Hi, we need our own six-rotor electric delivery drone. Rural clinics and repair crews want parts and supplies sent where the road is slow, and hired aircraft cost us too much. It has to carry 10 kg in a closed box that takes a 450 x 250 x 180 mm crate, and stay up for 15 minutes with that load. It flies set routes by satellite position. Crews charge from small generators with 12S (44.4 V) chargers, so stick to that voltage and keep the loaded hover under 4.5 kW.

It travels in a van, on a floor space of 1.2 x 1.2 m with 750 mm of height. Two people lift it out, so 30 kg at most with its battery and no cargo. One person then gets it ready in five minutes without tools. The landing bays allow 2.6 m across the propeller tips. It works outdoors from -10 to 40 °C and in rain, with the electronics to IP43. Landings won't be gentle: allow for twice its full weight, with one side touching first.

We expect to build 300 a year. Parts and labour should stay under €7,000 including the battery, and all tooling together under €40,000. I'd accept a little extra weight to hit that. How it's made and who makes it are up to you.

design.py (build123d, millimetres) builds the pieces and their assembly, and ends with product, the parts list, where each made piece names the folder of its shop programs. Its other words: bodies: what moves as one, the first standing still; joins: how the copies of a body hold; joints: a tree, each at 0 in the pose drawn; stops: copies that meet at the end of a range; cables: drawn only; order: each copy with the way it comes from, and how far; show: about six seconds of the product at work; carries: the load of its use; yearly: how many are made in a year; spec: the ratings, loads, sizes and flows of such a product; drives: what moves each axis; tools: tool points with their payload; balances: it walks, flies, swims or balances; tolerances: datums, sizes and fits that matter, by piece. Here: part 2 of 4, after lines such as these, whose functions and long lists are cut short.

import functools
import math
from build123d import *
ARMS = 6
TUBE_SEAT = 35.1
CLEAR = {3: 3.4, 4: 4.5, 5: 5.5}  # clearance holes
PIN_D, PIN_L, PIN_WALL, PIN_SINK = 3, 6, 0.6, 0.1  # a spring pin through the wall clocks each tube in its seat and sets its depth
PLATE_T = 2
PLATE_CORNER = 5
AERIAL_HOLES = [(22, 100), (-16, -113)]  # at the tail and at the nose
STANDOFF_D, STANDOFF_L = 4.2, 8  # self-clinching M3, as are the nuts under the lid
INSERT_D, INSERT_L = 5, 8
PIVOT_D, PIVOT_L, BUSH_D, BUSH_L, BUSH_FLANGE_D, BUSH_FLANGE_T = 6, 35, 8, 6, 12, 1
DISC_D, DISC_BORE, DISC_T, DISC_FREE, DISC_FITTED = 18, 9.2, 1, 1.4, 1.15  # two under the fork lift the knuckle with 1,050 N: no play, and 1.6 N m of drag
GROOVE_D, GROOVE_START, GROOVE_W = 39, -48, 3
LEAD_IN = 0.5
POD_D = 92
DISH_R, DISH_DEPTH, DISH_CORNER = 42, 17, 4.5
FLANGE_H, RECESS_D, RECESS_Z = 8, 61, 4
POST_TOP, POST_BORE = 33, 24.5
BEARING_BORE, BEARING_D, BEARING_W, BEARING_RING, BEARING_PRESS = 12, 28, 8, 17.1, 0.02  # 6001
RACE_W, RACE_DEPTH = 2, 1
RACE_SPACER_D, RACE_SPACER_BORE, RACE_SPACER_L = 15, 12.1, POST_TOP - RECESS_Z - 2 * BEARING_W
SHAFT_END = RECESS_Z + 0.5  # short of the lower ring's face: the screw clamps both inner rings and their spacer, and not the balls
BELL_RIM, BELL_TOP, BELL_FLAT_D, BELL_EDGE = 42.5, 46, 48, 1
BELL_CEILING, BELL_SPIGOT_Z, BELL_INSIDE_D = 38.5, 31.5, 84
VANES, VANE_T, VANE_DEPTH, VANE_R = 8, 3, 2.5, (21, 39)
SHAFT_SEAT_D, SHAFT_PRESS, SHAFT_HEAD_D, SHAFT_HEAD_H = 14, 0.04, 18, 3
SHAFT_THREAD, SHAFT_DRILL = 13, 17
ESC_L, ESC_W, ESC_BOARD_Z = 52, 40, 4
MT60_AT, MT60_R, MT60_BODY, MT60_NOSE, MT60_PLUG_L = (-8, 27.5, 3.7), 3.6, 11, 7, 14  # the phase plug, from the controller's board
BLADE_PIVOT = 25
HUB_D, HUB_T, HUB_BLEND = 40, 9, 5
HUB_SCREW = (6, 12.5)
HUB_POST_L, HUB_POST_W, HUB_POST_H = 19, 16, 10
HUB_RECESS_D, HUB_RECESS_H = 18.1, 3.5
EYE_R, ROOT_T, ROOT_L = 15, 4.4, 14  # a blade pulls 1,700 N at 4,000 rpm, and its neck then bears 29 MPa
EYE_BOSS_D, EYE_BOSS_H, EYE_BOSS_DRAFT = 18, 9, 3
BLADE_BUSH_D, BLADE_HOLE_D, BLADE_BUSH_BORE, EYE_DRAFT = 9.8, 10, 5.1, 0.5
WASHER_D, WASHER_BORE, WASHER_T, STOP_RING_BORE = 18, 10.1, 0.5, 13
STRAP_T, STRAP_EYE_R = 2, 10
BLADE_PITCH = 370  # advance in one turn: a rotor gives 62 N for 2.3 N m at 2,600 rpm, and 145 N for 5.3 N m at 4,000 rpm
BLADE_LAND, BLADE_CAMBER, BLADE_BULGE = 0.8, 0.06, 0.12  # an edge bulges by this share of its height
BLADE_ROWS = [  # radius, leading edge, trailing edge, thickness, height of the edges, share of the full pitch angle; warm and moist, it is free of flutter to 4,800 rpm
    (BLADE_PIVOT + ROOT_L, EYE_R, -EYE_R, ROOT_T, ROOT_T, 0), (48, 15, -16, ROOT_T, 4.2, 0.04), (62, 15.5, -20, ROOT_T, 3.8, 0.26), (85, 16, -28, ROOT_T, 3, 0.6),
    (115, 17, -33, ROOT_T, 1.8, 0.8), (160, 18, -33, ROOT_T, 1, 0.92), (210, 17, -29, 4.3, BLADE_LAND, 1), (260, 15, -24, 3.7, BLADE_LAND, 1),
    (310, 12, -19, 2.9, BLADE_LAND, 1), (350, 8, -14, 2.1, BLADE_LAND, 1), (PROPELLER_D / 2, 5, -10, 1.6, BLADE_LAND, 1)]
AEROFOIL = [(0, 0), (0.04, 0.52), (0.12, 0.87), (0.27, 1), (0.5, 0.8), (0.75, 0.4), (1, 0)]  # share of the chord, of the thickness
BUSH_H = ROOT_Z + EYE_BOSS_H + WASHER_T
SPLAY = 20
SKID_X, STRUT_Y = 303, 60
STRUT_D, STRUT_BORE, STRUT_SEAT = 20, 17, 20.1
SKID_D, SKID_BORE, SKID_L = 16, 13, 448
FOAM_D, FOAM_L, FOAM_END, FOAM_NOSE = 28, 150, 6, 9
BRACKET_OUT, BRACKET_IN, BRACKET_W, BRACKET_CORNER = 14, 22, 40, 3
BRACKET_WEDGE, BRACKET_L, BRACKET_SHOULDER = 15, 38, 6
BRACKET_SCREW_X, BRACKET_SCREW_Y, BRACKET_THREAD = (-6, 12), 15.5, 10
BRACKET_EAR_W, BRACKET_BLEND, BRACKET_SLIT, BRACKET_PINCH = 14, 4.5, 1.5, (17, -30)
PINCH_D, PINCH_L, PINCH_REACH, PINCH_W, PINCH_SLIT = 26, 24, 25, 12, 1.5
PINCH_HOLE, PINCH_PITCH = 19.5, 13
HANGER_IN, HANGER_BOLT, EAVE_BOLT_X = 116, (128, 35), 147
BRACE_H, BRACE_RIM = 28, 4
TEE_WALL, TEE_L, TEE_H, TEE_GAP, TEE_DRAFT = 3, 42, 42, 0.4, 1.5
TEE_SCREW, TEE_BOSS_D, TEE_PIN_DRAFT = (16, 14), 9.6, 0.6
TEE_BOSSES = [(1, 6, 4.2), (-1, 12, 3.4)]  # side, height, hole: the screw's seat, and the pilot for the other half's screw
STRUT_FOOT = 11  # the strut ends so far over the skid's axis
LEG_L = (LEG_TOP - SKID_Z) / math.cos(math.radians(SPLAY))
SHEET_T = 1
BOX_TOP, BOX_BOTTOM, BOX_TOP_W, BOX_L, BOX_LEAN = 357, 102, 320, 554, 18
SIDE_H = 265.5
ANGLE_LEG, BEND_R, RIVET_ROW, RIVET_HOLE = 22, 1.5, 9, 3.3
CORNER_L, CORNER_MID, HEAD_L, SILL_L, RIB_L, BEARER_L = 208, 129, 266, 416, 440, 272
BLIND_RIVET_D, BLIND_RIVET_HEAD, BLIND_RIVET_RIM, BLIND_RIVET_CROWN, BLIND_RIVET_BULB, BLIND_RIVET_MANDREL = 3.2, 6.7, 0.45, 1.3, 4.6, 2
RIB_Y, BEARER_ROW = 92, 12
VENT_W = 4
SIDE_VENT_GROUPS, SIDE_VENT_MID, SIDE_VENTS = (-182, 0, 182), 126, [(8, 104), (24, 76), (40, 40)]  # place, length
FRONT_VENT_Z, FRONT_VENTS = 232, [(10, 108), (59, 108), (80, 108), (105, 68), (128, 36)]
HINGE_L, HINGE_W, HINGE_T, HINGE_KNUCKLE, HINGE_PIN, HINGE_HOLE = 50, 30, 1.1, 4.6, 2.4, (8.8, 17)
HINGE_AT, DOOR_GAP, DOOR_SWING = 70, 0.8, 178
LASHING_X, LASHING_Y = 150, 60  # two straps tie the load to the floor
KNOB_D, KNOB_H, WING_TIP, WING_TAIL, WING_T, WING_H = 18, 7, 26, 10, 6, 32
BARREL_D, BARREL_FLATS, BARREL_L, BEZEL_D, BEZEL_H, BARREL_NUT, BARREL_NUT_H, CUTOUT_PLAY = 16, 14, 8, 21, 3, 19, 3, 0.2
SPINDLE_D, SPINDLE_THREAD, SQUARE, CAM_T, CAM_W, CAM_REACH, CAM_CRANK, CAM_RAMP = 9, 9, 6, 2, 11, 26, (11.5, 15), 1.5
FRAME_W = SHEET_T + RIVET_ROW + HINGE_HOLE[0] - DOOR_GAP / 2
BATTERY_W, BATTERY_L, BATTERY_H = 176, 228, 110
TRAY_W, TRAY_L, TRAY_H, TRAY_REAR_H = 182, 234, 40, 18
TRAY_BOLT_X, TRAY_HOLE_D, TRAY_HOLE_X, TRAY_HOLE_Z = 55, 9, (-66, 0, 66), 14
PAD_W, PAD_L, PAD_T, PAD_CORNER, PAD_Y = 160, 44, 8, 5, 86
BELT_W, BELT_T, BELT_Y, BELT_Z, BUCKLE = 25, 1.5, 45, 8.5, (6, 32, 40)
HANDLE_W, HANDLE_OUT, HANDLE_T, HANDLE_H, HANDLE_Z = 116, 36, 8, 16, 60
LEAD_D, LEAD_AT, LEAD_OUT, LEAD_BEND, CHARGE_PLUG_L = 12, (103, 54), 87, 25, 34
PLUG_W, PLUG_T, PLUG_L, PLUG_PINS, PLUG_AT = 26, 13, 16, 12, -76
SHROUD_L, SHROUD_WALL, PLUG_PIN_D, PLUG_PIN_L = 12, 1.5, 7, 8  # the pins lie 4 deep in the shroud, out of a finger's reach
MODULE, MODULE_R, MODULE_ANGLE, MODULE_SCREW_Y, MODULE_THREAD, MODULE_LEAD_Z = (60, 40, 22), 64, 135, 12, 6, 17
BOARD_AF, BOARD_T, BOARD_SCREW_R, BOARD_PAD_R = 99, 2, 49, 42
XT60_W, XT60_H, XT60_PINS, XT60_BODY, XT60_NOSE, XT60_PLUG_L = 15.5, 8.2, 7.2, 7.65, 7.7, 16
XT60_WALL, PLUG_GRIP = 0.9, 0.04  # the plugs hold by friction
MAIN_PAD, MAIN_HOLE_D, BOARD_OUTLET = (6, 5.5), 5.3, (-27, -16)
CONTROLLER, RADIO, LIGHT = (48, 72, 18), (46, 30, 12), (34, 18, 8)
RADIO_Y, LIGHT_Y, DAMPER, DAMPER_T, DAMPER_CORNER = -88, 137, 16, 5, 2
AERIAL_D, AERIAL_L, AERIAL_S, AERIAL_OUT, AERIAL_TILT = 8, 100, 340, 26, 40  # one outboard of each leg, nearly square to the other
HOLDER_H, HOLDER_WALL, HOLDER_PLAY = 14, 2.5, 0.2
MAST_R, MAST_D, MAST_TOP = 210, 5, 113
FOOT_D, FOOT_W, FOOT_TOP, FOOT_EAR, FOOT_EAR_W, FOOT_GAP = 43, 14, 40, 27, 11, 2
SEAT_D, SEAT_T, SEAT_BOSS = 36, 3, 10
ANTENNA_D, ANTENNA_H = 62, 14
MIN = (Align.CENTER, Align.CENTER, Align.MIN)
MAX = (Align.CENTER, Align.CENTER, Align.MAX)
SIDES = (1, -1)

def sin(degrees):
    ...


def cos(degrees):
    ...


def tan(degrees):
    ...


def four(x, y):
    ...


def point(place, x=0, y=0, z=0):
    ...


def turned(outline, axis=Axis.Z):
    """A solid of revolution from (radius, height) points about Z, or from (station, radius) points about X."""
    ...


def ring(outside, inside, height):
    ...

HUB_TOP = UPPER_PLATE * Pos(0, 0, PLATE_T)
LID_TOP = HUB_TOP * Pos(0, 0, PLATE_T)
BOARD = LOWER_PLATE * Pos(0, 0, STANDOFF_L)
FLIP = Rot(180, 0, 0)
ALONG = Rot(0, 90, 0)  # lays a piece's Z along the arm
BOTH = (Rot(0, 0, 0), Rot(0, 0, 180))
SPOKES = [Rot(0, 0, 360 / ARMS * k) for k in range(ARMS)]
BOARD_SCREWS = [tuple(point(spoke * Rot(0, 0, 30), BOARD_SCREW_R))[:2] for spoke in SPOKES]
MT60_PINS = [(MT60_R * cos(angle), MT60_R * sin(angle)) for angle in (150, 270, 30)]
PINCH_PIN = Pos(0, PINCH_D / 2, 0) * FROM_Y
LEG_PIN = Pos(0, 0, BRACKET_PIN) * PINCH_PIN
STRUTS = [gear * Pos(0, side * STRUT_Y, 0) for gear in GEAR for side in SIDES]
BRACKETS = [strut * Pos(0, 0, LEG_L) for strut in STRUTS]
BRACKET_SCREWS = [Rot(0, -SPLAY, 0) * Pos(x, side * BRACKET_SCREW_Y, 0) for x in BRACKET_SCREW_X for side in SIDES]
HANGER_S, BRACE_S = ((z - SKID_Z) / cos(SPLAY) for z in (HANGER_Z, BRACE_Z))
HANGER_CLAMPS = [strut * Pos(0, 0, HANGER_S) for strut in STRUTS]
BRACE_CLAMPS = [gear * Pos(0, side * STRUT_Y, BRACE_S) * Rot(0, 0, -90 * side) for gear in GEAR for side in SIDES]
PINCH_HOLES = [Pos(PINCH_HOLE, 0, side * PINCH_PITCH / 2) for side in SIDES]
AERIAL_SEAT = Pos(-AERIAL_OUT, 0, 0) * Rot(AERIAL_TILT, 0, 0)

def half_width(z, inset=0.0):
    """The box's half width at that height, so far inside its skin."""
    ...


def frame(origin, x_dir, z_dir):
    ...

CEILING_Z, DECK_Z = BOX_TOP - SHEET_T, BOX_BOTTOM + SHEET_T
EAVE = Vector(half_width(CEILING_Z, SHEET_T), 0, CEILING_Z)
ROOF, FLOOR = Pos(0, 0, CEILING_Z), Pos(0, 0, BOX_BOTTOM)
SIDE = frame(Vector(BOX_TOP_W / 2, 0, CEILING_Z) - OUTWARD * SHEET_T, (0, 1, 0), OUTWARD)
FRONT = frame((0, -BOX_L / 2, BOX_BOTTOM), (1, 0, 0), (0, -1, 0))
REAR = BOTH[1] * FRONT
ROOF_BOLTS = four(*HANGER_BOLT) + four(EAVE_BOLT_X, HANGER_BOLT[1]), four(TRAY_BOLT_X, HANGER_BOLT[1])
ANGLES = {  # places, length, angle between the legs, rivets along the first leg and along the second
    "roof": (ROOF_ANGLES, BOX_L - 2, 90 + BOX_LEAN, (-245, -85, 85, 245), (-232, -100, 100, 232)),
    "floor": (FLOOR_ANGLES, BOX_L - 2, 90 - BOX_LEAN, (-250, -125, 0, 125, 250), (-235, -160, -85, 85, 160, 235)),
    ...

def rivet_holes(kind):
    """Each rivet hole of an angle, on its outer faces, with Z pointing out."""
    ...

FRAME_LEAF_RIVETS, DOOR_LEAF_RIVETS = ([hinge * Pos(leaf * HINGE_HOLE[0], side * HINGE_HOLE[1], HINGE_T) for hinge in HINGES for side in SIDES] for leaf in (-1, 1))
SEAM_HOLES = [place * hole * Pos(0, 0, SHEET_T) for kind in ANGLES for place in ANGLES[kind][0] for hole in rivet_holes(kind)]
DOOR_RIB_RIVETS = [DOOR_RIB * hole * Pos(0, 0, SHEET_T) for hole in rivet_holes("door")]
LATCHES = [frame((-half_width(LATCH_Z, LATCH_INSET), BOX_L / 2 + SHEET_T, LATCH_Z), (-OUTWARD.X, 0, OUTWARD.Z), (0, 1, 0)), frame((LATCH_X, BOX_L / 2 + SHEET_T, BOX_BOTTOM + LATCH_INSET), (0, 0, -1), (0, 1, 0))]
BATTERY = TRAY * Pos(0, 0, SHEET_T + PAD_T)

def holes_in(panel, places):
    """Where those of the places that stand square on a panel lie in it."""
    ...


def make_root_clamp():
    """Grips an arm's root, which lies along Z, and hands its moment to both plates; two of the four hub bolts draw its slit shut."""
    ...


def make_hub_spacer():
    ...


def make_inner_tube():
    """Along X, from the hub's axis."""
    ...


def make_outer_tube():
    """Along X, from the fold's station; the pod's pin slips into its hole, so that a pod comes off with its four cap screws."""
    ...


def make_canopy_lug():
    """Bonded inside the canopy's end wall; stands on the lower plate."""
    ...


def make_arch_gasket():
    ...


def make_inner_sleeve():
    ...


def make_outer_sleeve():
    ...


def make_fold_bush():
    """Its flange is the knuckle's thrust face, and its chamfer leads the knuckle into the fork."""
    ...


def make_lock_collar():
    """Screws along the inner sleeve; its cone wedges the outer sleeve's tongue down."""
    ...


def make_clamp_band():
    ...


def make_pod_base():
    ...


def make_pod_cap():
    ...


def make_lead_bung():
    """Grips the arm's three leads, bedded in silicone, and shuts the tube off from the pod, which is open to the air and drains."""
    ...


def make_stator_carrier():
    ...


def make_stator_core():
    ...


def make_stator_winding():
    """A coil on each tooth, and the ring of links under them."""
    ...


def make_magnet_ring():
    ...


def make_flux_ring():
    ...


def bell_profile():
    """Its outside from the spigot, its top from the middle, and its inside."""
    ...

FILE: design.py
def vane_pocket():
    with BuildSketch() as pocket:
        Circle(VANE_R[1])
        Circle(VANE_R[0], mode=Mode.SUBTRACT)
        for side in SIDES:
            with Locations(Rot(0, 0, side * 180 / VANES) * Pos(0, side * (POD_D - VANE_T) / 2)):
                Rectangle(2 * POD_D, POD_D, mode=Mode.SUBTRACT)
        fillet(pocket.vertices(), DISH_CORNER)
    return pocket.sketch


def make_bell():
    outside, top, inside = bell_profile()
    with BuildPart() as bell:
        add(turned(outside + top[-2::-1] + [(SHAFT_SEAT_D / 2, BELL_TOP)] + inside[::-1]))
        with BuildSketch(Plane.XY.offset(BELL_CEILING)):  # the webs between these pockets fan the winding
            with PolarLocations(0, VANES):
                add(vane_pocket())
        extrude(amount=VANE_DEPTH, mode=Mode.SUBTRACT)
        with Locations(*four(*HUB_SCREW)):
            Hole(1.5, BELL_TOP)  # M3
    return bell.part


def shaft_profile():
    journal, seat, head, top, c = BEARING_BORE / 2, (SHAFT_SEAT_D + SHAFT_PRESS) / 2, SHAFT_HEAD_D / 2, BELL_TOP + SHAFT_HEAD_H, LEAD_IN
    return [(journal - c, SHAFT_END), (journal, SHAFT_END + c), (journal, POST_TOP), (seat - 0.3, POST_TOP), (seat, POST_TOP + 1), (seat, BELL_TOP), (head, BELL_TOP), (head, top - c), (head - c, top)]


def make_motor_shaft():
    with BuildPart() as shaft:
        add(turned([(0, SHAFT_END), *shaft_profile(), (0, BELL_TOP + SHAFT_HEAD_H)]))
        add(turned([(0, RECESS_Z), (2.5, RECESS_Z), (2.5, RECESS_Z + SHAFT_THREAD), (2.1, RECESS_Z + SHAFT_THREAD), (2.1, RECESS_Z + SHAFT_DRILL), (0, RECESS_Z + SHAFT_DRILL + 2.1 / tan(59))]), mode=Mode.SUBTRACT)  # M5
    return shaft.part


def make_bearing_spacer():
    return ring(RACE_SPACER_D, RACE_SPACER_BORE, RACE_SPACER_L)


def make_bearing_inner_ring():
    with BuildPart() as inner:
        add(ring(BEARING_RING, BEARING_BORE, BEARING_W))
        with Locations((0, 0, (BEARING_W - RACE_W) / 2)):
            add(ring(BEARING_RING + 2 * RACE_DEPTH, BEARING_RING, RACE_W))
    return inner.part


def make_bearing_outer_ring():
    with BuildPart() as outer:
        add(ring(BEARING_D, BEARING_RING + 0.6, BEARING_W))
        chamfer(outer.edges().filter_by(GeomType.CIRCLE).group_by(SortBy.RADIUS)[-1], 0.3)
        with Locations((0, 0, BEARING_W / 2)):
            Cylinder(BEARING_RING / 2 + RACE_DEPTH + 0.3, RACE_W + 0.1, mode=Mode.SUBTRACT)
    return outer.part


def make_controller_sink():
    """The speed controller's heat plate with its six switches."""
    with BuildPart() as sink:
        with BuildSketch():
            RectangleRounded(ESC_L, ESC_W, 4)
        extrude(amount=ESC_BOARD_Z / 2)
        with GridLocations(15, 17, 3, 2):
            Box(10, 12, ESC_BOARD_Z, align=MIN)
    return sink.part


def mt60_section(inset):
    """Three poles in a triangle."""
    with BuildSketch() as section:
        Polygon(*MT60_PINS, align=None)
        offset(amount=MT60_R - inset)
    return Plane.YZ * section.sketch


def make_phase_plug():
    with BuildPart() as plug:
        extrude(mt60_section(0), MT60_PLUG_L, dir=(1, 0, 0))
        extrude(mt60_section(XT60_WALL + PLUG_GRIP / 2), MT60_NOSE, dir=(1, 0, 0), mode=Mode.SUBTRACT)
    return plug.part


def make_controller_board():
    """The speed controller's board: the supply's terminals, a processor, two lying capacitors and the motor's socket."""
    with BuildPart() as board:
        with BuildSketch():
            RectangleRounded(ESC_L, ESC_W, 4)
        extrude(amount=BOARD_T)
        with Locations((4 - ESC_L / 2, 0)):
            Box(6, 14, 10, align=MIN)
        extrude(Pos(MT60_AT) * mt60_section(0), MT60_BODY, dir=(-1, 0, 0))
        extrude(Pos(MT60_AT) * mt60_section(XT60_WALL), MT60_NOSE, dir=(1, 0, 0))
        with Locations((MT60_AT[0] - MT60_BODY / 2, ESC_W / 2 + 2)):
            Box(MT60_BODY - 2, 8, BOARD_T, align=MIN)
        Box(10, 10, BOARD_T + 1.5, align=MIN)
        with Locations(*[Pos(-4, side * 13, BOARD_T + 4.6) * ALONG for side in SIDES]):
            Cylinder(5, 25)
    return board.part


# ================================================================ propeller
def hub_outline():
    with BuildSketch() as outline:
        Circle(HUB_D / 2)
        SlotCenterToCenter(2 * BLADE_PIVOT, 2 * STRAP_EYE_R)
        fillet(outline.vertices().filter_by(lambda v: abs(math.hypot(v.X, v.Y) - HUB_D / 2) < 0.1 and abs(v.Y) > 1), HUB_BLEND)
    return outline.sketch


def make_blade_hub():
    with BuildPart() as hub:
        extrude(hub_outline(), HUB_T)
        Box(HUB_POST_L, HUB_POST_W, HUB_T + HUB_POST_H, align=MIN)  # the folded blades stop on this post
        Hole(HUB_RECESS_D / 2, HUB_RECESS_H)
        with Locations(*four(*HUB_SCREW)):
            Hole(CLEAR[3] / 2, HUB_T)
        with GridLocations(2 * BLADE_PIVOT, 0, 2, 1):
            Hole(2.5, HUB_T)  # M5
    return hub.part


def make_blade_strap():
    with BuildPart() as strap:
        with BuildSketch() as outline:
            Rectangle(2 * BLADE_PIVOT, HUB_POST_W)
            with GridLocations(2 * BLADE_PIVOT, 0, 2, 1):
                Circle(STRAP_EYE_R)
            fillet(outline.vertices().filter_by(lambda v: abs(abs(v.Y) - HUB_POST_W / 2) < 0.1), HUB_BLEND)
            with GridLocations(2 * BLADE_PIVOT, 0, 2, 1):
                Circle(5.2 / 2, mode=Mode.SUBTRACT)
        extrude(amount=STRAP_T)
    return strap.part


def make_blade_washer():
    return ring(WASHER_D, WASHER_BORE, WASHER_T)


def make_blade_stop_ring():
    """Lies round the wave washer: it keeps the root from rocking, and the washer from going flat."""
    return ring(WASHER_D, STOP_RING_BORE, WASHER_T)


def make_blade_bush():
    return ring(BLADE_BUSH_D, BLADE_BUSH_BORE, BUSH_H)


def blade_line(row, side):
    """A section's upper face (1), mean line (0) or lower face (-1), from the leading edge back."""
    radius, lead, trail, thick, land, share = row
    slope, bulge, points = share * BLADE_PITCH / (2 * math.pi * radius), abs(side) * BLADE_BULGE * land, []
    for along, full in AEROFOIL:
        y = lead - bulge + (trail - lead + 2 * bulge) * along
        camber = share * BLADE_CAMBER * (lead - trail) * 4 * along * (1 - along)
        points.append(Vector(radius - BLADE_PIVOT, y, y * slope + camber + side * (land + (thick - land) * full) / 2))
    return Edge.make_spline(points, parameters=[math.sqrt(along) for along, _ in AEROFOIL])


def blade_section(row):
    upper, mean, lower = (blade_line(row, side) for side in (1, 0, -1))
    return Face(Wire([upper, Edge.make_three_point_arc(upper @ 1, mean @ 1, lower @ 1), lower, Edge.make_three_point_arc(lower @ 0, mean @ 0, upper @ 0)]))


@functools.cache
def make_ccw_blade():
    """The two blades of a rotor are paired to 0.5 g, and the rotor is balanced with them."""
    flat = EYE_R - BLADE_BULGE * ROOT_T
    with BuildPart() as blade:
        with BuildSketch(Plane.YZ) as root:
            with BuildLine():
                Polyline((flat, ROOT_T / 2), (0, ROOT_T / 2), (0, -ROOT_T / 2), (flat, -ROOT_T / 2))
                ThreePointArc((flat, -ROOT_T / 2), (EYE_R, 0), (flat, ROOT_T / 2))
            make_face()
        revolve(axis=Axis.Z, revolution_arc=180)
        extrude(blade.faces().filter_by(Plane.YZ), ROOT_L, dir=(1, 0, 0))
        loft([blade_section(row) for row in BLADE_ROWS])
        for face in (Plane.XY, -Plane.XY):
            with BuildSketch(face):
                Circle(EYE_BOSS_D / 2)
            extrude(amount=EYE_BOSS_H / 2, taper=EYE_BOSS_DRAFT)
            with BuildSketch(face):
                Circle(BLADE_HOLE_D / 2)
            extrude(amount=EYE_BOSS_H, taper=-EYE_DRAFT, mode=Mode.SUBTRACT)
    return blade.part


def make_cw_blade():
    with BuildPart() as blade:
        add(make_ccw_blade())
        mirror(about=Plane.XZ, mode=Mode.REPLACE)
    return blade.part


# ================================================================ landing gear
def bracket_ring():
    with BuildSketch() as outline:
        Circle(BRACKET_OUT - 1)
        Rectangle(BRACKET_IN, BRACKET_EAR_W, align=(Align.MIN, Align.CENTER))
        fillet(outline.vertices().filter_by(lambda v: 0 < v.X < BRACKET_OUT), BRACKET_BLEND)
    return outline.sketch


def bracket_block():
    with BuildSketch() as outline:
        with Locations(((BRACKET_IN - BRACKET_OUT) / 2, 0)):
            RectangleRounded(BRACKET_IN + BRACKET_OUT, BRACKET_W, BRACKET_CORNER)
    return outline.sketch


def make_leg_bracket():
    """Z runs up the strut; the slanted top lies under the lower plate."""
    with BuildPart() as bracket:
        extrude(bracket_block(), BRACKET_WEDGE, both=True)
        split(bisect_by=Plane(Rot(0, -SPLAY, 0)), keep=Keep.BOTTOM)
        extrude(Pos(0, 0, -BRACKET_L) * bracket_ring(), BRACKET_L - BRACKET_WEDGE)
        with Locations((0, 0, -BRACKET_SHOULDER)):
            Cylinder(STRUT_SEAT / 2, BRACKET_L, align=MAX, mode=Mode.SUBTRACT)
        Hole(STRUT_BORE / 2, BRACKET_L)
        chamfer(bracket.faces().sort_by(Axis.Z)[0].inner_wires().edges(), LEAD_IN)
        Box(BRACKET_IN + 1, BRACKET_SLIT, 3 * BRACKET_L, align=(Align.MIN, Align.CENTER, Align.CENTER), mode=Mode.SUBTRACT)
        for side, d in ((-1, CLEAR[4]), (1, 4)):  # the far ear is tapped M4
            with BuildSketch(Plane.XZ):
                with Locations(BRACKET_PINCH):
                    Circle(d / 2)
            extrude(amount=side * BRACKET_W, mode=Mode.SUBTRACT)
        with Locations(*BRACKET_SCREWS):
            Hole(2, BRACKET_THREAD)  # M4
            Hole(3.3 / 2, 2 * BRACKET_WEDGE)
        with Locations(LEG_PIN):
            Hole(PIN_D / 2, PIN_L)
    return bracket.part


def make_strut():
    """Along Z, from the skid's axis; drilled for the pins of its bracket and of both clamps."""
    with BuildPart() as strut:
        add(Pos(0, 0, STRUT_FOOT) * ring(STRUT_D, STRUT_BORE, LEG_L - BRACKET_SHOULDER - STRUT_FOOT))
        with Locations(Pos(0, 0, LEG_L) * LEG_PIN, Pos(0, 0, HANGER_S) * PINCH_PIN, *[Pos(0, 0, BRACE_S) * Rot(0, 0, 90 * side) * PINCH_PIN for side in SIDES]):
            Hole(PIN_D / 2, PIN_L)
    return strut.part


def make_skid():
    return ring(SKID_D, SKID_BORE, SKID_L)


def make_skid_sleeve():
    with BuildPart() as sleeve:
        Cylinder(FOAM_D / 2, FOAM_L, align=MIN)
        fillet(sleeve.edges().sort_by(Axis.Z)[-1], FOAM_NOSE)
        fillet(sleeve.edges().sort_by(Axis.Z)[0], 3)
        Cylinder(SKID_D / 2, FOAM_L - FOAM_END, align=MIN, mode=Mode.SUBTRACT)
    return sleeve.part


def pinch_section():
    with BuildSketch() as section:
        Circle(PINCH_D / 2)
        Rectangle(PINCH_REACH, PINCH_W, align=(Align.MIN, Align.CENTER))
        fillet(section.vertices().filter_by(lambda v: v.X > 0), 1)
        Circle(STRUT_SEAT / 2, mode=Mode.SUBTRACT)
    return section.sketch


def make_strut_clamp():
    with BuildPart() as clamp:
        extrude(pinch_section(), PINCH_L / 2, both=True)
        Box(PINCH_REACH, PINCH_SLIT, PINCH_L, align=(Align.MIN, Align.CENTER, Align.CENTER), mode=Mode.SUBTRACT)
        with Locations(*[hole * Rot(90, 0, 0) for hole in PINCH_HOLES]):
            Hole(CLEAR[4] / 2, PINCH_W)
        with Locations(PINCH_PIN):
            Hole(PIN_D / 2, PIN_L)
    return clamp.part


def make_strut_brace():
    """A pierced tie between the two struts of a leg."""
    reach, bay = STRUT_Y - PINCH_HOLE, BRACE_H / 2 - BRACE_RIM
    with BuildSketch() as openings:
        for x, up in ((-2 * bay, 1), (-bay * 2 / 3, -1), (bay * 2 / 3, 1), (2 * bay, -1)):
            Polygon((x - bay + 1, -up * bay), (x + bay - 1, -up * bay), (x, up * bay), align=None)
        fillet(openings.vertices(), 1.5)
    with BuildPart() as brace:
        with BuildSketch():
            RectangleRounded(2 * (reach + 6), BRACE_H, 3)
            add(openings.sketch, mode=Mode.SUBTRACT)
            with Locations(*four(reach, PINCH_PITCH / 2)):
                Circle(CLEAR[4] / 2, mode=Mode.SUBTRACT)
        extrude(amount=PLATE_T)
    return brace.part


def tee_hollows():
    """The seats of skid and strut, and the screws' holes."""
    seat = STRUT_D / 2
    with BuildPart() as hollows:
        Cylinder(SKID_D / 2, 3 * TEE_L, rotation=(0, 90, 0))
        add(turned([(0, TEE_WALL), (seat - 1, TEE_WALL), (seat - 1, STRUT_FOOT - 1), (seat, STRUT_FOOT), (seat, 2 * TEE_H), (0, 2 * TEE_H)]), rotation=(-90, 0, 0))
        for side, high, hole in TEE_BOSSES:
            with Locations((side * TEE_SCREW[0], TEE_SCREW[1])):
                Cone(hole / 2, hole / 2 - high * tan(TEE_PIN_DRAFT), high, align=MIN)
    return hollows.part


def make_tee_half():
    """Two of these close on skid (along X) and strut (along Y)."""
    low = TEE_GAP / 2
    with BuildPart() as tee:
        Cylinder(SKID_D / 2 + TEE_WALL, TEE_L, rotation=(0, 90, 0))
        Cylinder(STRUT_D / 2 + TEE_WALL, TEE_H, rotation=(-90, 0, 0), align=MIN)
        for side, high, _ in TEE_BOSSES:
            with BuildSketch(Plane.XY.offset(low)):
                with Locations((side * TEE_SCREW[0], TEE_SCREW[1])):
                    Circle(TEE_BOSS_D / 2)
            extrude(amount=high - low, taper=TEE_DRAFT)
        with BuildSketch(Plane.XY.offset(low)):  # drafts the three ends
            with Locations((0, TEE_H)):
                Rectangle(TEE_L, 2 * TEE_H, align=(Align.CENTER, Align.MAX))
        extrude(amount=STRUT_D, taper=TEE_DRAFT, mode=Mode.INTERSECT)
        with BuildSketch(Plane.YZ):  # the strut's shell runs out into the skid's
            with BuildLine():
                Polyline((-1, SKID_D / 2 + TEE_WALL), (STRUT_FOOT, STRUT_D / 2 + TEE_WALL + 0.2), (-1, STRUT_D), close=True)
            make_face()
        extrude(amount=TEE_L, both=True, mode=Mode.SUBTRACT)
        add(tee_hollows(), mode=Mode.SUBTRACT)
    return tee.part


def hanger_ear():
    """The upright ear in X and in height over the roof, and its two holes."""
    seen = lambda place: (point(HANGER_CLAMPS[0] * place).X, point(HANGER_CLAMPS[0] * place).Z - BOX_TOP)
    edge = PINCH_D / 2 + 0.5
    outer, top, knee = seen(Pos(edge, 0, PINCH_L / 2 + 1)), seen(Pos(PINCH_REACH + 3, 0, PINCH_L / 2 + 1)), 2 * PLATE_T + 3
    foot = outer[0] - (outer[1] - knee) * tan(SPLAY)
    return [(foot, 2 * PLATE_T), (-HANGER_IN, 2 * PLATE_T), (-HANGER_IN, knee + 4), top, outer, (foot, knee)], [seen(hole) for hole in PINCH_HOLES]


HANGER_W = 2 * STRUT_Y - PINCH_W
HANGER_HOLES = [(x, y) for x, y in ROOF_BOLTS[0] if x < 0]


def make_box_hanger():
    """A channel on the roof, bolted between the clamps of two struts."""
    outline, holes = hanger_ear()
    with BuildPart() as hanger:
        with BuildSketch(Plane.YZ.offset(outline[0][0])):
            with Locations((0, HANGER_W / 2)):
                RectangleRounded(HANGER_W, HANGER_W, 2 * PLATE_T)
                RectangleRounded(HANGER_W - 2 * PLATE_T, HANGER_W - 2 * PLATE_T, PLATE_T, mode=Mode.SUBTRACT)
            Rectangle(HANGER_W, 4 * PLATE_T, mode=Mode.INTERSECT)
        extrude(amount=outline[1][0] - outline[0][0])
        for y in (HANGER_W / 2, PLATE_T - HANGER_W / 2):
            with BuildSketch(Plane.XZ.offset(-y)):
                Polygon(*outline, align=None)
                with Locations(*holes):
                    Circle(CLEAR[4] / 2, mode=Mode.SUBTRACT)
            extrude(amount=PLATE_T)
        with Locations(*HANGER_HOLES):
            Hole(CLEAR[5] / 2, PLATE_T)
    return hanger.part


# ================================================================ cargo box
def angle_bar(length, opening):
    """A bent angle along Y: one leg on +X, the other so many degrees from it."""
    leg, far = Vector(cos(opening), sin(opening)), Vector(sin(opening), -cos(opening))
    with BuildPart() as bar:
        with BuildSketch(Plane.XZ) as section:
            Polygon((0, 0), (ANGLE_LEG, 0), (ANGLE_LEG, SHEET_T), (SHEET_T / tan(opening / 2), SHEET_T), leg * ANGLE_LEG + far * SHEET_T, leg * ANGLE_LEG, align=None)
            outer, inner = section.vertices().sort_by_distance((0, 0, 0))[:2]
            fillet(inner, BEND_R)
            fillet(section.vertices().sort_by_distance((0, 0, 0))[0], BEND_R + SHEET_T)
        extrude(amount=length / 2, both=True)
    return bar.part


def riveted_angle(kind):
    with BuildPart() as angle:
        add(angle_bar(*ANGLES[kind][1:3]))
        with Locations(*rivet_holes(kind)):
            Hole(RIVET_HOLE / 2, 2 * SHEET_T)
    return angle.part


EAVE_HOLES = [(EAVE.X - EAVE_BOLT_X, side * HANGER_BOLT[1]) for side in SIDES]


def make_roof_angle():
    with BuildPart() as angle:
        add(riveted_angle("roof"))
        with Locations(*EAVE_HOLES):
            Hole(CLEAR[5] / 2, SHEET_T)
    return angle.part


def make_floor_angle():
    return riveted_angle("floor")


def make_corner_angle():
    return riveted_angle("corner")


def make_head_angle():
    return riveted_angle("head")


def make_sill_angle():
    return riveted_angle("sill")


def make_floor_rib():
    return riveted_angle("rib")


def make_door_rib():
    return riveted_angle("door")


BEARER_HOLES = [(BEARER_ROW, side * x) for x in (HANGER_BOLT[0], TRAY_BOLT_X) for side in SIDES]


def make_roof_bearer():
    with BuildPart() as bearer:
        add(angle_bar(BEARER_L, 90))
        with Locations(*BEARER_HOLES):
            Hole(CLEAR[5] / 2, SHEET_T)
    return bearer.part


def make_box_roof():
    with BuildPart() as roof:
        Box(BOX_TOP_W, BOX_L, SHEET_T, align=MIN)
        with Locations(*holes_in(ROOF, SEAM_HOLES)):
            Hole(RIVET_HOLE / 2, SHEET_T)
        with Locations(*ROOF_BOLTS[0], *ROOF_BOLTS[1]):
            Hole(CLEAR[5] / 2, SHEET_T)
    return roof.part


def make_box_floor():
    with BuildPart() as floor:
        Box(2 * half_width(DECK_Z), BOX_L, SHEET_T, align=MIN)
        with Locations(*holes_in(FLOOR, SEAM_HOLES)):
            Hole(RIVET_HOLE / 2, SHEET_T)
        with BuildSketch():
            with Locations(*four(LASHING_X, LASHING_Y)):
                SlotOverall(BELT_W + 4 * BELT_T, 2 * BELT_T, rotation=90)
        extrude(amount=SHEET_T, mode=Mode.SUBTRACT)
    return floor.part


def make_cargo_strap():
    inside = 2 * (LASHING_X - BELT_T)
    with BuildPart() as strap:
        with BuildSketch(Plane.XZ):
            with Locations((0, SHEET_T / 2)):
                RectangleRounded(inside + 2 * BELT_T, SHEET_T + 2 * BELT_T, BELT_T)
                Rectangle(inside, SHEET_T, mode=Mode.SUBTRACT)
        extrude(amount=BELT_W / 2, both=True)
        with Locations((LASHING_X / 2, 0, SHEET_T + BELT_T)):
            Box(BUCKLE[2], BUCKLE[1], BUCKLE[0], align=MIN)
    return strap.part


def make_box_side():
    with BuildPart() as panel:
        with BuildSketch():
            Rectangle(BOX_L, SIDE_H, align=(Align.CENTER, Align.MAX))
            for step, length in SIDE_VENTS:
                with Locations(*[(group + side * step, -SIDE_VENT_MID) for group in SIDE_VENT_GROUPS for side in SIDES]):
                    SlotOverall(length, VENT_W, rotation=90, mode=Mode.SUBTRACT)
            with Locations(*holes_in(SIDE, SEAM_HOLES)):
                Circle(RIVET_HOLE / 2, mode=Mode.SUBTRACT)
        extrude(amount=SHEET_T)
    return panel.part


def end_outline(inset=0.0, corner=1.0):
    levels = [(half_width(z, inset), z - BOX_BOTTOM) for z in (BOX_BOTTOM + inset, BOX_TOP - inset)]
    with BuildSketch() as outline:
        Polygon(*levels, *[(-x, y) for x, y in levels[::-1]], align=None)
        fillet(outline.vertices(), corner)
    return outline.sketch


def make_box_front():
    with BuildPart() as panel:
        with BuildSketch():
            add(end_outline())
            for x, length in FRONT_VENTS:
                with Locations(*[(side * x, FRONT_VENT_Z - BOX_BOTTOM) for side in SIDES]):
                    SlotOverall(length, VENT_W, rotation=90, mode=Mode.SUBTRACT)
            with Locations(*holes_in(FRONT, SEAM_HOLES)):
                Circle(RIVET_HOLE / 2, mode=Mode.SUBTRACT)
        extrude(amount=SHEET_T)
    return panel.part


def make_door_frame():
    with BuildPart() as panel:
        with BuildSketch():
            add(end_outline())
            add(end_outline(FRAME_W, 6), mode=Mode.SUBTRACT)
            with Locations(*holes_in(REAR, SEAM_HOLES)):
                Circle(RIVET_HOLE / 2, mode=Mode.SUBTRACT)
        extrude(amount=SHEET_T)
    return panel.part


def barrel_section(play):
    with BuildSketch() as section:
        Circle((BARREL_D + play) / 2)
        Rectangle(2 * BARREL_D, BARREL_FLATS + play, mode=Mode.INTERSECT)
    return section.sketch


def make_box_door():
    with BuildPart() as door:
        extrude(end_outline(FRAME_W + DOOR_GAP, 6 - DOOR_GAP), SHEET_T)
        with Locations(*holes_in(REAR, DOOR_LEAF_RIVETS + DOOR_RIB_RIVETS)):
            Hole(RIVET_HOLE / 2, SHEET_T)
        for latch in LATCHES:  # the latch's cut-out, 16.2 with flats of 14.2
            extrude(REAR.inverse() * latch * barrel_section(CUTOUT_PLAY), SHEET_T, both=True, mode=Mode.SUBTRACT)
    return door.part


def hinge_leaf(side, knuckles):
    pitch, flat = HINGE_L / 5, (HINGE_W - HINGE_KNUCKLE) / 2 - 0.2
    with BuildPart() as leaf:
        with Locations((side * (HINGE_W - flat) / 2, 0)):
            Box(flat, HINGE_L, HINGE_T, align=MIN)
        for k in knuckles:
            y, wide = (k - 2) * pitch, pitch - 0.15 * (0 < k < 4)
            with Locations((side * (HINGE_KNUCKLE / 4 + 0.1), y)):
                Box(HINGE_KNUCKLE / 2 + 0.2, wide, HINGE_T, align=MIN)
            with Locations(Location((0, y, HINGE_KNUCKLE / 2), (90, 0, 0))):
                Cylinder(HINGE_KNUCKLE / 2, wide)
        with Locations(*[(side * HINGE_HOLE[0], end * HINGE_HOLE[1]) for end in SIDES]):
            Hole(RIVET_HOLE / 2, HINGE_T)
        with Locations(Location((0, 0, HINGE_KNUCKLE / 2), (90, 0, 0))):
            Cylinder(HINGE_PIN / 2 + 0.03 * (side > 0), HINGE_L, mode=Mode.SUBTRACT if side > 0 else Mode.ADD)
    return leaf.part


def make_hinge_fixed_leaf():
    return hinge_leaf(-1, (0, 2, 4))


def make_hinge_moving_leaf():
    return hinge_leaf(1, (1, 3))


def make_latch_housing():
    """z = 0 is the door's face."""
    with BuildPart() as housing:
        Cylinder(BEZEL_D / 2, BEZEL_H, align=MIN)
        extrude(barrel_section(0), -BARREL_L - CAM_T)
        with Locations((-CAM_W / 2, CAM_W / 2, -BARREL_L)):
            Box(BARREL_D, BARREL_D, CAM_T, align=(Align.MIN, Align.MAX, Align.MAX), mode=Mode.SUBTRACT)
        Hole((SPINDLE_D + 0.1) / 2, BARREL_L)
    return housing.part


def make_latch_nut():
    with BuildPart() as nut:
        with BuildSketch():
            RegularPolygon(BARREL_NUT / 2, 6, major_radius=False)
            Circle(BARREL_D / 2, mode=Mode.SUBTRACT)
        extrude(amount=-BARREL_NUT_H)
    return nut.part

def make_latch_knob():
    """A wing on a spindle with a square for the cam; its long end points where the cam does."""
    foot = BEZEL_H + KNOB_H
    with BuildPart() as knob:
        with BuildSketch(Plane.XZ) as wing:
            Polygon((KNOB_D / 2 - 2, foot), (WING_TIP, 2 * foot), (WING_TIP, WING_H), (-WING_TAIL, WING_H), (2 - KNOB_D / 2, foot), align=None)
            fillet(wing.vertices().filter_by(lambda v: v.Y > foot + 1), 5)
        extrude(amount=WING_T / 2, both=True)
        add(turned([(0, -BARREL_L), (SPINDLE_D / 2, -BARREL_L), (SPINDLE_D / 2, BEZEL_H), (KNOB_D / 2, BEZEL_H), (KNOB_D / 2, foot), (WING_T / 2 + 1, foot + KNOB_H), (0, foot + KNOB_H)]))
        with Locations((0, 0, -BARREL_L)):
            Box(SQUARE, SQUARE, CAM_T - 0.2, align=MAX)
            Hole(2, SPINDLE_THREAD)  # M4
    return knob.part


def make_latch_cam():
    """Cranked to the back of the frame; its leading edge is a ramp that draws the door shut."""
    grip, (knee, pad) = -2 * SHEET_T, CAM_CRANK
    face = [(-CAM_W, -BARREL_L), (knee, -BARREL_L), (pad, grip), (CAM_REACH, grip)]
    with BuildPart() as cam:
        with BuildSketch(Plane.XZ):
            Polygon(*face, (CAM_REACH, grip - CAM_T), (pad + 1, grip - CAM_T), (knee + 1, -BARREL_L - CAM_T), (-CAM_W, -BARREL_L - CAM_T), align=None)
        extrude(amount=CAM_W, both=True)
        with BuildSketch():
            with Locations(((CAM_REACH - CAM_W / 2) / 2, 0)):
                SlotOverall(CAM_REACH + CAM_W / 2, CAM_W)
            Rectangle(SQUARE + 0.1, SQUARE + 0.1, mode=Mode.SUBTRACT)
        extrude(amount=-2 * BARREL_L, mode=Mode.INTERSECT)
        with BuildSketch(Plane.YZ):
            Polygon((0, grip), (CAM_W, grip - 2 * CAM_RAMP), (CAM_W, grip), align=None)
        extrude(amount=CAM_REACH, mode=Mode.SUBTRACT)
    return cam.part


# ================================================================ battery
def tray_walls():
    """Each wall: the way it faces (degrees from +X), its distance from the middle, its length and height."""
    relief = 2 * (BEND_R + SHEET_T + 1)
    return [(0, TRAY_W / 2, TRAY_L - relief, TRAY_H), (180, TRAY_W / 2, TRAY_L - relief, TRAY_H), (-90, TRAY_L / 2, TRAY_W - relief, TRAY_H), (90, TRAY_L / 2, TRAY_W - relief, TRAY_REAR_H)]


def tray_wall(facing, length, height):
    """The flat of a wall, along it and up."""
    with BuildSketch() as wall:
        with Locations((0, BEND_R + SHEET_T)):
            Rectangle(length, height - BEND_R - SHEET_T, align=(Align.CENTER, Align.MIN))
        fillet(wall.vertices().group_by(Axis.Y)[-1], 3)
        if facing % 180 == 0:
            with Locations(*[(side * BELT_Y, BELT_Z - BELT_T) for side in SIDES]):
                RectangleRounded(BELT_W + 3, 2 * BELT_T, 1, mode=Mode.SUBTRACT)
        if facing == -90:
            with Locations(*[(x, TRAY_HOLE_Z) for x in TRAY_HOLE_X]):
                Circle(TRAY_HOLE_D / 2, mode=Mode.SUBTRACT)
    return wall.sketch


def make_battery_tray():
    bend = BEND_R + SHEET_T
    with BuildPart() as tray:
        Box(TRAY_W - 2 * bend, TRAY_L - 2 * bend, SHEET_T, align=MIN)
        for facing, out, length, height in tray_walls():
            turn = Rot(0, 0, facing)
            with BuildSketch(Plane(turn * Pos(out - bend, 0, bend) * Plane.XZ.location)):
                Circle(bend)
                Circle(BEND_R, mode=Mode.SUBTRACT)
                Rectangle(bend, bend, align=(Align.MIN, Align.MAX), mode=Mode.INTERSECT)
            extrude(amount=length / 2, both=True)
            extrude(turn * Plane.YZ.offset(out).location * tray_wall(facing, length, height), -SHEET_T)
        with Locations(*ROOF_BOLTS[1]):
            Hole(CLEAR[5] / 2, SHEET_T)
    return tray.part


def make_battery_pad():
    with BuildPart() as pad:
        with BuildSketch():
            RectangleRounded(PAD_W, PAD_L, PAD_CORNER)
        extrude(amount=PAD_T)
    return pad.part


def make_battery():
    with BuildPart() as pack:
        Box(BATTERY_W, BATTERY_L, BATTERY_H, align=MIN)
        fillet(pack.edges(), 4)
        with BuildSketch(Plane.XZ.offset(BATTERY_L / 2)):  # ribbed end cap
            with Locations((0, BATTERY_H / 2)):
                with GridLocations(12, 0, 13, 1):
                    Rectangle(4, 30)
        extrude(amount=-1.5, mode=Mode.SUBTRACT)
        with BuildSketch(Plane.XY.offset(HANDLE_Z)):  # the handle, at the tail
            with Locations((0, BATTERY_L / 2)):
                RectangleRounded(HANDLE_W, 2 * HANDLE_OUT, 2 * HANDLE_T)
                RectangleRounded(HANDLE_W - 2 * HANDLE_T, 2 * (HANDLE_OUT - HANDLE_T), HANDLE_T, mode=Mode.SUBTRACT)
        extrude(amount=HANDLE_H)
        with Locations(Pos(-BATTERY_W / 2, *LEAD_AT) * ALONG):
            Hole(LEAD_D / 2, LEAD_D)
    return pack.part


def make_charge_lead():
    """The sleeve of the battery's second lead; it leaves along -X and hangs down."""
    with BuildPart() as lead:
        with BuildLine(Plane.XZ):
            Line((LEAD_D, 0), (-LEAD_OUT, 0))
            JernArc((-LEAD_OUT, 0), (-1, 0), LEAD_BEND, 90)
            Line((-LEAD_OUT - LEAD_BEND, -LEAD_BEND), (-LEAD_OUT - LEAD_BEND, -LEAD_BEND - LEAD_D / 2))
        with BuildSketch(Plane.YZ.offset(LEAD_D)):
            Circle(LEAD_D / 2)
            Circle(LEAD_D / 2 - 1, mode=Mode.SUBTRACT)
        sweep()
    return lead.part


def plug_section(inset):
    """Chamfered along one side, so that it mates only one way."""
    with BuildSketch() as section:
        Rectangle(PLUG_T - 2 * inset, PLUG_W - 2 * inset)
        chamfer(section.vertices().group_by(Axis.Y)[-1], 3 - inset / 2)
    return section.sketch


def power_plug(length):
    """A ribbed shell along Z."""
    with BuildPart() as plug:
        extrude(plug_section(0), length)
        with Locations(*[(side * PLUG_T / 2, 0, length / 2) for side in SIDES]):
            with GridLocations(0, 5, 1, 3):
                Box(1, 2, length - 8, mode=Mode.SUBTRACT)
    return plug.part


def make_charge_plug():
    """Its boot takes the end of the lead."""
    with BuildPart() as plug:
        add(power_plug(CHARGE_PLUG_L))
        with Locations((0, 0, CHARGE_PLUG_L)):
            add(ring(LEAD_D + 2, LEAD_D, LEAD_D / 2))
    return plug.part


def make_power_socket():
    with BuildPart() as socket:
        add(Pos(0, 0, -SHROUD_L) * power_plug(PLUG_L + SHROUD_L))
        extrude(plug_section(SHROUD_WALL), -SHROUD_L, mode=Mode.SUBTRACT)
        with GridLocations(0, PLUG_PINS, 1, 2):
            Cylinder(PLUG_PIN_D / 2, PLUG_PIN_L, align=MAX)
    return socket.part


def make_battery_plug():
    with BuildPart() as plug:
        add(Pos(0, 0, -PLUG_L - SHROUD_L) * power_plug(PLUG_L))
        extrude(plug_section(SHROUD_WALL + 0.1), -SHROUD_L)
        with GridLocations(0, PLUG_PINS, 1, 2):
            Hole((PLUG_PIN_D - PLUG_GRIP) / 2, PLUG_PIN_L + 1)
    return plug.part


def make_cable_tie():
    """Drawn closed round the strut and both power sockets."""
    edge = STRUT_D / 2 + PLUG_W
    with BuildSketch() as bundle:
        Circle(STRUT_D / 2)
        half = [(STRUT_D / 2 - 0.2, -2), (PLUG_T, STRUT_D / 2), (PLUG_T, edge - 3), (PLUG_T - 3, edge)]
        Polygon(*half, *[(-x, y) for x, y in half[::-1]], align=None)
    with BuildPart() as tie:
        with BuildSketch():
            offset(bundle.sketch, 1.2)
            with Locations((0, -STRUT_D / 2 - 2.3)):
                Rectangle(6.4, 4.6)
            add(bundle.sketch, mode=Mode.SUBTRACT)
        extrude(amount=3.6)
    return tie.part


def make_battery_strap():
    """Webbing round the battery and through the tray's walls, with its buckle on the side."""
    low, high = BELT_Z, SHEET_T + PAD_T + BATTERY_H
    with BuildPart() as strap:
        with BuildSketch(Plane.XZ):
            with Locations((0, (low + high) / 2)):
                RectangleRounded(TRAY_W + 2 * BELT_T, high - low + 2 * BELT_T, 2)
                RectangleRounded(TRAY_W, high - low, 0.3, mode=Mode.SUBTRACT)
        extrude(amount=BELT_W / 2, both=True)
        with Locations((TRAY_W / 2 + BELT_T + 3, 0, high - 35)):
            Box(*BUCKLE)
    return strap.part


# ================================================================ electrics
def board_outline():
    with BuildSketch() as outline:
        RegularPolygon(BOARD_AF / 2, ARMS, major_radius=False, rotation=30)
        fillet(outline.vertices(), PLATE_CORNER)
    return outline.sketch


def make_distribution_board():
    with BuildPart() as board:
        extrude(board_outline(), BOARD_T)
        with Locations(*BOARD_SCREWS):
            Hole(1.6, BOARD_T)
        with Locations(*[spoke * Pos(BOARD_PAD_R, side * XT60_PINS / 2) for spoke in SPOKES for side in SIDES]):
            Hole(1.35, BOARD_T)
        with Locations(*four(*MAIN_PAD)):
            Hole(MAIN_HOLE_D / 2, BOARD_T)
    return board.part


def xt60_section(inset):
    with BuildSketch() as section:
        with Locations((0, XT60_H / 2)):
            Rectangle(XT60_W - 2 * inset, XT60_H - 2 * inset)
        chamfer(section.vertices().group_by(Axis.X)[0], 2.4 - inset / 2)
    return section.sketch


def make_arm_socket():
    """XT60PW, lying on the board with its nose over the edge."""
    with BuildPart() as socket:
        extrude(Plane.YZ.offset(-2) * xt60_section(0), XT60_BODY + 2)
        extrude(Plane.YZ.offset(XT60_BODY) * xt60_section(XT60_WALL), XT60_NOSE)
        with GridLocations(0, XT60_PINS, 1, 2):
            Cylinder(1.25, BOARD_T + 1.5, align=MAX)
    return socket.part


def make_arm_plug():
    with BuildPart() as plug:
        extrude(Plane.YZ.offset(XT60_BODY) * xt60_section(0), XT60_PLUG_L)
        extrude(Plane.YZ.offset(XT60_BODY) * xt60_section(XT60_WALL + PLUG_GRIP / 2), XT60_NOSE, mode=Mode.SUBTRACT)
    return plug.part


def cased(size, corner):
    with BuildPart() as case:
        with BuildSketch():
            RectangleRounded(*size[:2], corner)
        extrude(amount=size[2])
        chamfer(case.edges().group_by(Axis.Z)[-1], 1.5)
    return case.part


def make_flight_controller():
    with BuildPart() as unit:
        add(cased(CONTROLLER, 5))
        with Locations((0, 0, CONTROLLER[2] / 2)):  # keyed sockets along both sides
            with GridLocations(CONTROLLER[0], 12, 2, 5):
                Box(2, 9, 5, mode=Mode.SUBTRACT)
            with Locations((0, CONTROLLER[1] / 2)):  # and the power module's at the tail
                Box(12, 2, 5, mode=Mode.SUBTRACT)
    return unit.part


def make_radio():
    with BuildPart() as unit:
        add(cased(RADIO, 3))
        with Locations((AERIAL_HOLES[1][0], -RADIO[1] / 2, RADIO[2] / 2)):  # the sockets of both aerials
            Box(8, 2, 4, mode=Mode.SUBTRACT)
    return unit.part


def make_aerial():
    with BuildPart() as aerial:
        with Locations((0, 0, HOLDER_H / 2)):
            Cylinder(AERIAL_D / 2, AERIAL_L, align=MAX)
        fillet(aerial.edges().sort_by(Axis.Z)[0], AERIAL_D / 3)
    return aerial.part


def make_aerial_holder():
    """Bonded on a strut; holds its aerial off the carbon and the box."""
    with BuildPart() as holder:
        Cylinder(PINCH_D / 2, HOLDER_H)
        Box(AERIAL_OUT, 2 * HOLDER_WALL, AERIAL_D, align=(Align.MAX, Align.CENTER, Align.CENTER))
        with Locations(AERIAL_SEAT):
            Cylinder(AERIAL_D / 2 + HOLDER_WALL, HOLDER_H)
            Hole((AERIAL_D + HOLDER_PLAY) / 2, HOLDER_H)
        Hole((STRUT_D + HOLDER_PLAY) / 2, HOLDER_H)
    return holder.part


def make_power_module():
    """Lies in the battery's leads: a Hall sensor for the whole current, and the avionics' first 5 V supply."""
    with BuildPart() as unit:
        add(cased(MODULE, 4))
        with GridLocations(0, 2 * MODULE_SCREW_Y, 1, 2):
            Hole(1.5, MODULE_THREAD)  # M3
    return unit.part


def make_status_light():
    return cased(LIGHT, 4)


def make_damping_pad():
    with BuildPart() as pad:
        with BuildSketch():
            RectangleRounded(DAMPER, DAMPER, DAMPER_CORNER)
        extrude(amount=DAMPER_T)
    return pad.part


def make_mast_foot():
    with BuildPart() as foot:
        with BuildSketch(Plane.YZ):
            Circle(FOOT_D / 2)
            Rectangle(FOOT_EAR_W, FOOT_EAR + 5, align=(Align.CENTER, Align.MAX))
        extrude(amount=FOOT_W / 2, both=True)
        Cylinder(SEAT_BOSS / 2 + 1, FOOT_TOP, align=MIN)
        with BuildSketch(Plane.YZ):
            Circle(TUBE_SEAT / 2)
            Rectangle(FOOT_GAP, FOOT_D, align=(Align.CENTER, Align.MAX))
        extrude(amount=FOOT_W, both=True, mode=Mode.SUBTRACT)
        with Locations((0, 0, FOOT_D / 2)):
            Cylinder((MAST_D + 0.2) / 2, FOOT_TOP, align=MIN, mode=Mode.SUBTRACT)
        with Locations(Pos(0, 0, -FOOT_EAR) * Rot(90, 0, 0)):
            Hole(CLEAR[3] / 2, FOOT_EAR_W)
    return foot.part


def make_mast():
    with BuildPart() as mast:
        Cylinder(MAST_D / 2, MAST_TOP - FOOT_D / 2, align=MIN)
    return mast.part


def make_antenna_seat():
    with BuildPart() as seat:
        Cylinder(SEAT_D / 2, SEAT_T, align=MIN)
        Cylinder(SEAT_BOSS / 2, SEAT_BOSS, align=MAX)
        Cylinder((MAST_D + 0.2) / 2, SEAT_BOSS, align=MAX, mode=Mode.SUBTRACT)
    return seat.part


def make_antenna():
    with BuildPart() as antenna:
        add(turned([(0, 0), (ANTENNA_D / 2 - 8, 0), (ANTENNA_D / 2, ANTENNA_H / 3), (ANTENNA_D / 2, ANTENNA_H - 2), (SEAT_D / 4, ANTENNA_H), (0, ANTENNA_H)]))
        fillet(antenna.edges().filter_by(GeomType.CIRCLE).group_by(SortBy.RADIUS)[-1], 3)
    return antenna.part


# ================================================================ standard parts
def hex_socket(screw, top, across, depth):
    with BuildPart() as part:
        add(screw)
        with BuildSketch(Plane.XY.offset(top)):
            RegularPolygon(across / 2, 6, major_radius=False)
        extrude(amount=-depth, mode=Mode.SUBTRACT)
    return part.part


def shank(d, length):
    return [(0, -length), (0.38 * d, -length), (d / 2, 0.12 * d - length), (d / 2, 0)]


def make_cap_screw(d, length):
    """ISO 4762"""
    head, key = {3: (5.5, 2.5), 4: (7, 3)}[d]
    return hex_socket(turned([*shank(d, length), (head / 2, 0), (head / 2, 0.9 * d), (0.45 * head, d), (0, d)]), d, key, 0.55 * d)


def make_button_screw(d, length):
    """ISO 7380"""
    head, key, high = {3: 5.7, 4: 7.6, 5: 9.5}[d], {3: 2, 4: 2.5, 5: 3}[d], 0.55 * d
    return hex_socket(turned([*shank(d, length), (head / 2, 0), (head / 2, 0.15 * high), (0.45 * head, 0.45 * high), (0.35 * head, 0.8 * high), (0.22 * head, high), (0, high)]), high, key, 0.6 * high)


def make_lock_nut(d):
    """ISO 10511"""
    across, steel, high = {3: (5.5, 2.4, 4), 4: (7, 3.2, 5), 5: (8, 4.7, 6.2)}[d]
    with BuildPart() as nut:
        with BuildSketch():
            RegularPolygon(across / 2, 6, major_radius=False)
        extrude(amount=steel)
        with Locations((0, 0, steel)):
            Cone(0.47 * across, 0.4 * across, high - steel, align=MIN)
        Hole(d / 2, high)
    return nut.part


def make_tapping_screw(d, length):
    with BuildPart() as screw:
        add(turned([(0, -length), (0.1 * d, -length), (d / 2, 0.8 * d - length), (d / 2, 0), (0.95 * d, 0), (0.95 * d, 0.48 * d), (0.63 * d, 0.83 * d), (0, 0.83 * d)]))
        with Locations(*[Pos(0, 0, 0.83 * d) * Rot(0, 0, turn) for turn in (0, 90)]):
            Box(d, 0.2 * d, d, mode=Mode.SUBTRACT)
    return screw.part


def make_pivot_screw():
    """ISO 7379, shoulder 6 x 35, M5"""
    return hex_socket(turned([(0, -9.5), (2, -9.5), (2.5, -9), (2.5, -2.4), (1.93, -2.4), (1.93, 0), (PIVOT_D / 2, 0), (PIVOT_D / 2, PIVOT_L), (5, PIVOT_L), (5, PIVOT_L + 4.1), (4.6, PIVOT_L + 4.5), (0, PIVOT_L + 4.5)]), PIVOT_L + 4.5, 3, 2.4)


def make_blind_rivet_body(grip):
    bore, back = BLIND_RIVET_MANDREL / 2, -grip
    with BuildPart() as body:
        with BuildSketch(Plane.XZ):
            with BuildLine():
                Polyline((BLIND_RIVET_HEAD / 2, BLIND_RIVET_RIM), (BLIND_RIVET_HEAD / 2, 0), (BLIND_RIVET_D / 2, 0), (BLIND_RIVET_D / 2, back))
                Spline((BLIND_RIVET_D / 2, back), (BLIND_RIVET_BULB / 2, back - 0.4 * BLIND_RIVET_D), (0.54 * BLIND_RIVET_D, back - BLIND_RIVET_D), tangents=((1, 0), (-0.2, -1)))  # swollen by the mandrel
                Polyline((0.54 * BLIND_RIVET_D, back - BLIND_RIVET_D), (bore, back - BLIND_RIVET_D), (bore, BLIND_RIVET_CROWN))
                ThreePointArc((bore, BLIND_RIVET_CROWN), (0.32 * BLIND_RIVET_HEAD, BLIND_RIVET_RIM + 0.72 * (BLIND_RIVET_CROWN - BLIND_RIVET_RIM)), (BLIND_RIVET_HEAD / 2, BLIND_RIVET_RIM))
            make_face()
        revolve(axis=Axis.Z)
    return body.part


def make_blind_rivet_mandrel(grip):
    top, tail = 0.3 * BLIND_RIVET_CROWN, -grip - BLIND_RIVET_D
    with BuildPart() as mandrel:
        with Locations((0, 0, (top + tail) / 2)):
            Cylinder(BLIND_RIVET_MANDREL / 2, top - tail)  # broken off inside the head
        with Locations((0, 0, tail - 0.2 * BLIND_RIVET_D)):
            Cylinder(0.46 * BLIND_RIVET_D, 0.4 * BLIND_RIVET_D)
        fillet(mandrel.edges().group_by(Axis.Z)[0], 0.25 * BLIND_RIVET_D)
    return mandrel.part


def make_wave_washer(outside, inside, thick, high):
    """Three waves, at its working height."""
    wave = (high - thick) / 2
    rims = [Edge.make_spline([(d / 2 * cos(a), d / 2 * sin(a), wave + wave * cos(3 * a)) for a in range(0, 360, 10)], periodic=True) for d in (inside, outside)]
    with BuildPart() as washer:
        extrude(Face.make_surface_from_curves(*rims), amount=thick, dir=(0, 0, 1))
    return washer.part


def make_spring_pin():
    """ISO 8752, drawn in its hole."""
    with BuildPart() as pin:
        with Locations((0, 0, -PIN_SINK)):
            Cylinder(PIN_D / 2, PIN_L, align=MAX)
        chamfer(pin.edges().filter_by(GeomType.CIRCLE), PIN_WALL / 2)
        Hole(PIN_D / 2 - PIN_WALL, 2 * PIN_L)
        Box(PIN_D, 0.6 * PIN_WALL, 3 * PIN_L, align=(Align.MIN, Align.CENTER, Align.CENTER), mode=Mode.SUBTRACT)
    return pin.part


def make_disc_spring():
    """DIN 2093 A, pressed from its free height to its fitted one"""
    return turned([(DISC_D / 2, 0), (DISC_D / 2, DISC_T), (DISC_BORE / 2, DISC_FITTED), (DISC_BORE / 2, DISC_FITTED - DISC_T)])


def make_o_ring():
    with BuildPart() as seal:
        Torus(GROOVE_D / 2 + 1, 1)
    return seal.part


def make_grommet(hole, bore):
    flange = hole / 2 + (3 if hole > 20 else 2)
    return turned([(bore / 2, -2), (flange - 0.5, -2), (flange, -1.5), (flange, 0), (hole / 2, 0), (hole / 2, PLATE_T), (flange, PLATE_T), (flange, PLATE_T + 1.5), (flange - 0.5, PLATE_T + 2), (bore / 2, PLATE_T + 2)])


def make_clinch_nut():
    return turned([(1.5, -0.9), (STANDOFF_D / 2, -0.9), (STANDOFF_D / 2, 0), (3.15, 0), (3.15, 1.5), (1.5, 1.5)])


def make_insert():
    return turned([(2, 0), (INSERT_D / 2, 0), (INSERT_D / 2, -INSERT_L), (2, -INSERT_L)])


ON_EDGE = frame((0, 0, 0), (0, 1, 0), (1, 0, 0))  # a flat piece stood across its frame's X
SOCKETS = [BOARD * spoke * Pos(BOARD_PAD_R, 0, BOARD_T) for spoke in SPOKES]
BEARINGS = [Pos(0, 0, z) for z in (RECESS_Z, POST_TOP - BEARING_W)]
TEES = [strut * half * ON_EDGE for strut in STRUTS for half in BOTH]
# the middle of each clamp bolt's grip: a hanger's ear lies under the nut, a brace under the head
CLAMP_BOLTS = [clamp * hole * Rot(90 * side, 0, 0) * Pos(0, 0, PLATE_T / 2) * turn for clamps, turn in ((HANGER_CLAMPS, FLIP), (BRACE_CLAMPS, BOTH[0]))
               for clamp, side in zip(clamps, 2 * SIDES) for hole in PINCH_HOLES]
DAMPERS = [LID_TOP * Pos(x, y) for x, y in four(CONTROLLER[0] / 2 - DAMPER / 2, CONTROLLER[1] / 2 - DAMPER / 2)] + [HUB_TOP * Pos(side * DAMPER * 3 / 4, RADIO_Y) for side in SIDES]
PHASE_PLUG = Pos(0, 0, ESC_BOARD_Z - DISH_DEPTH) * Pos(MT60_AT)
LEG_PINS = [[bracket * LEG_PIN, upper * PINCH_PIN, lower * PINCH_PIN] for bracket, upper, lower in zip(BRACKETS, HANGER_CLAMPS, BRACE_CLAMPS)]
LEAD = BATTERY * Pos(-BATTERY_W / 2, *LEAD_AT)

if __name__ == "__main__":
    root_clamp, spacer, gasket, lug = make_root_clamp(), make_hub_spacer(), make_arch_gasket(), make_canopy_lug()
    inner_tube, outer_tube, inner_sleeve, outer_sleeve = make_inner_tube(), make_outer_tube(), make_inner_sleeve(), make_outer_sleeve()
    collar, band, o_ring, pivot, pivot_bush = make_lock_collar(), make_clamp_band(), make_o_ring(), make_pivot_screw(), make_fold_bush()
    base, cap, bung, carrier, sink, controller = make_pod_base(), make_pod_cap(), make_lead_bung(), make_stator_carrier(), make_controller_sink(), make_controller_board()
    core, winding, magnets, flux_ring, bell, shaft = make_stator_core(), make_stator_winding(), make_magnet_ring(), make_flux_ring(), make_bell(), make_motor_shaft()
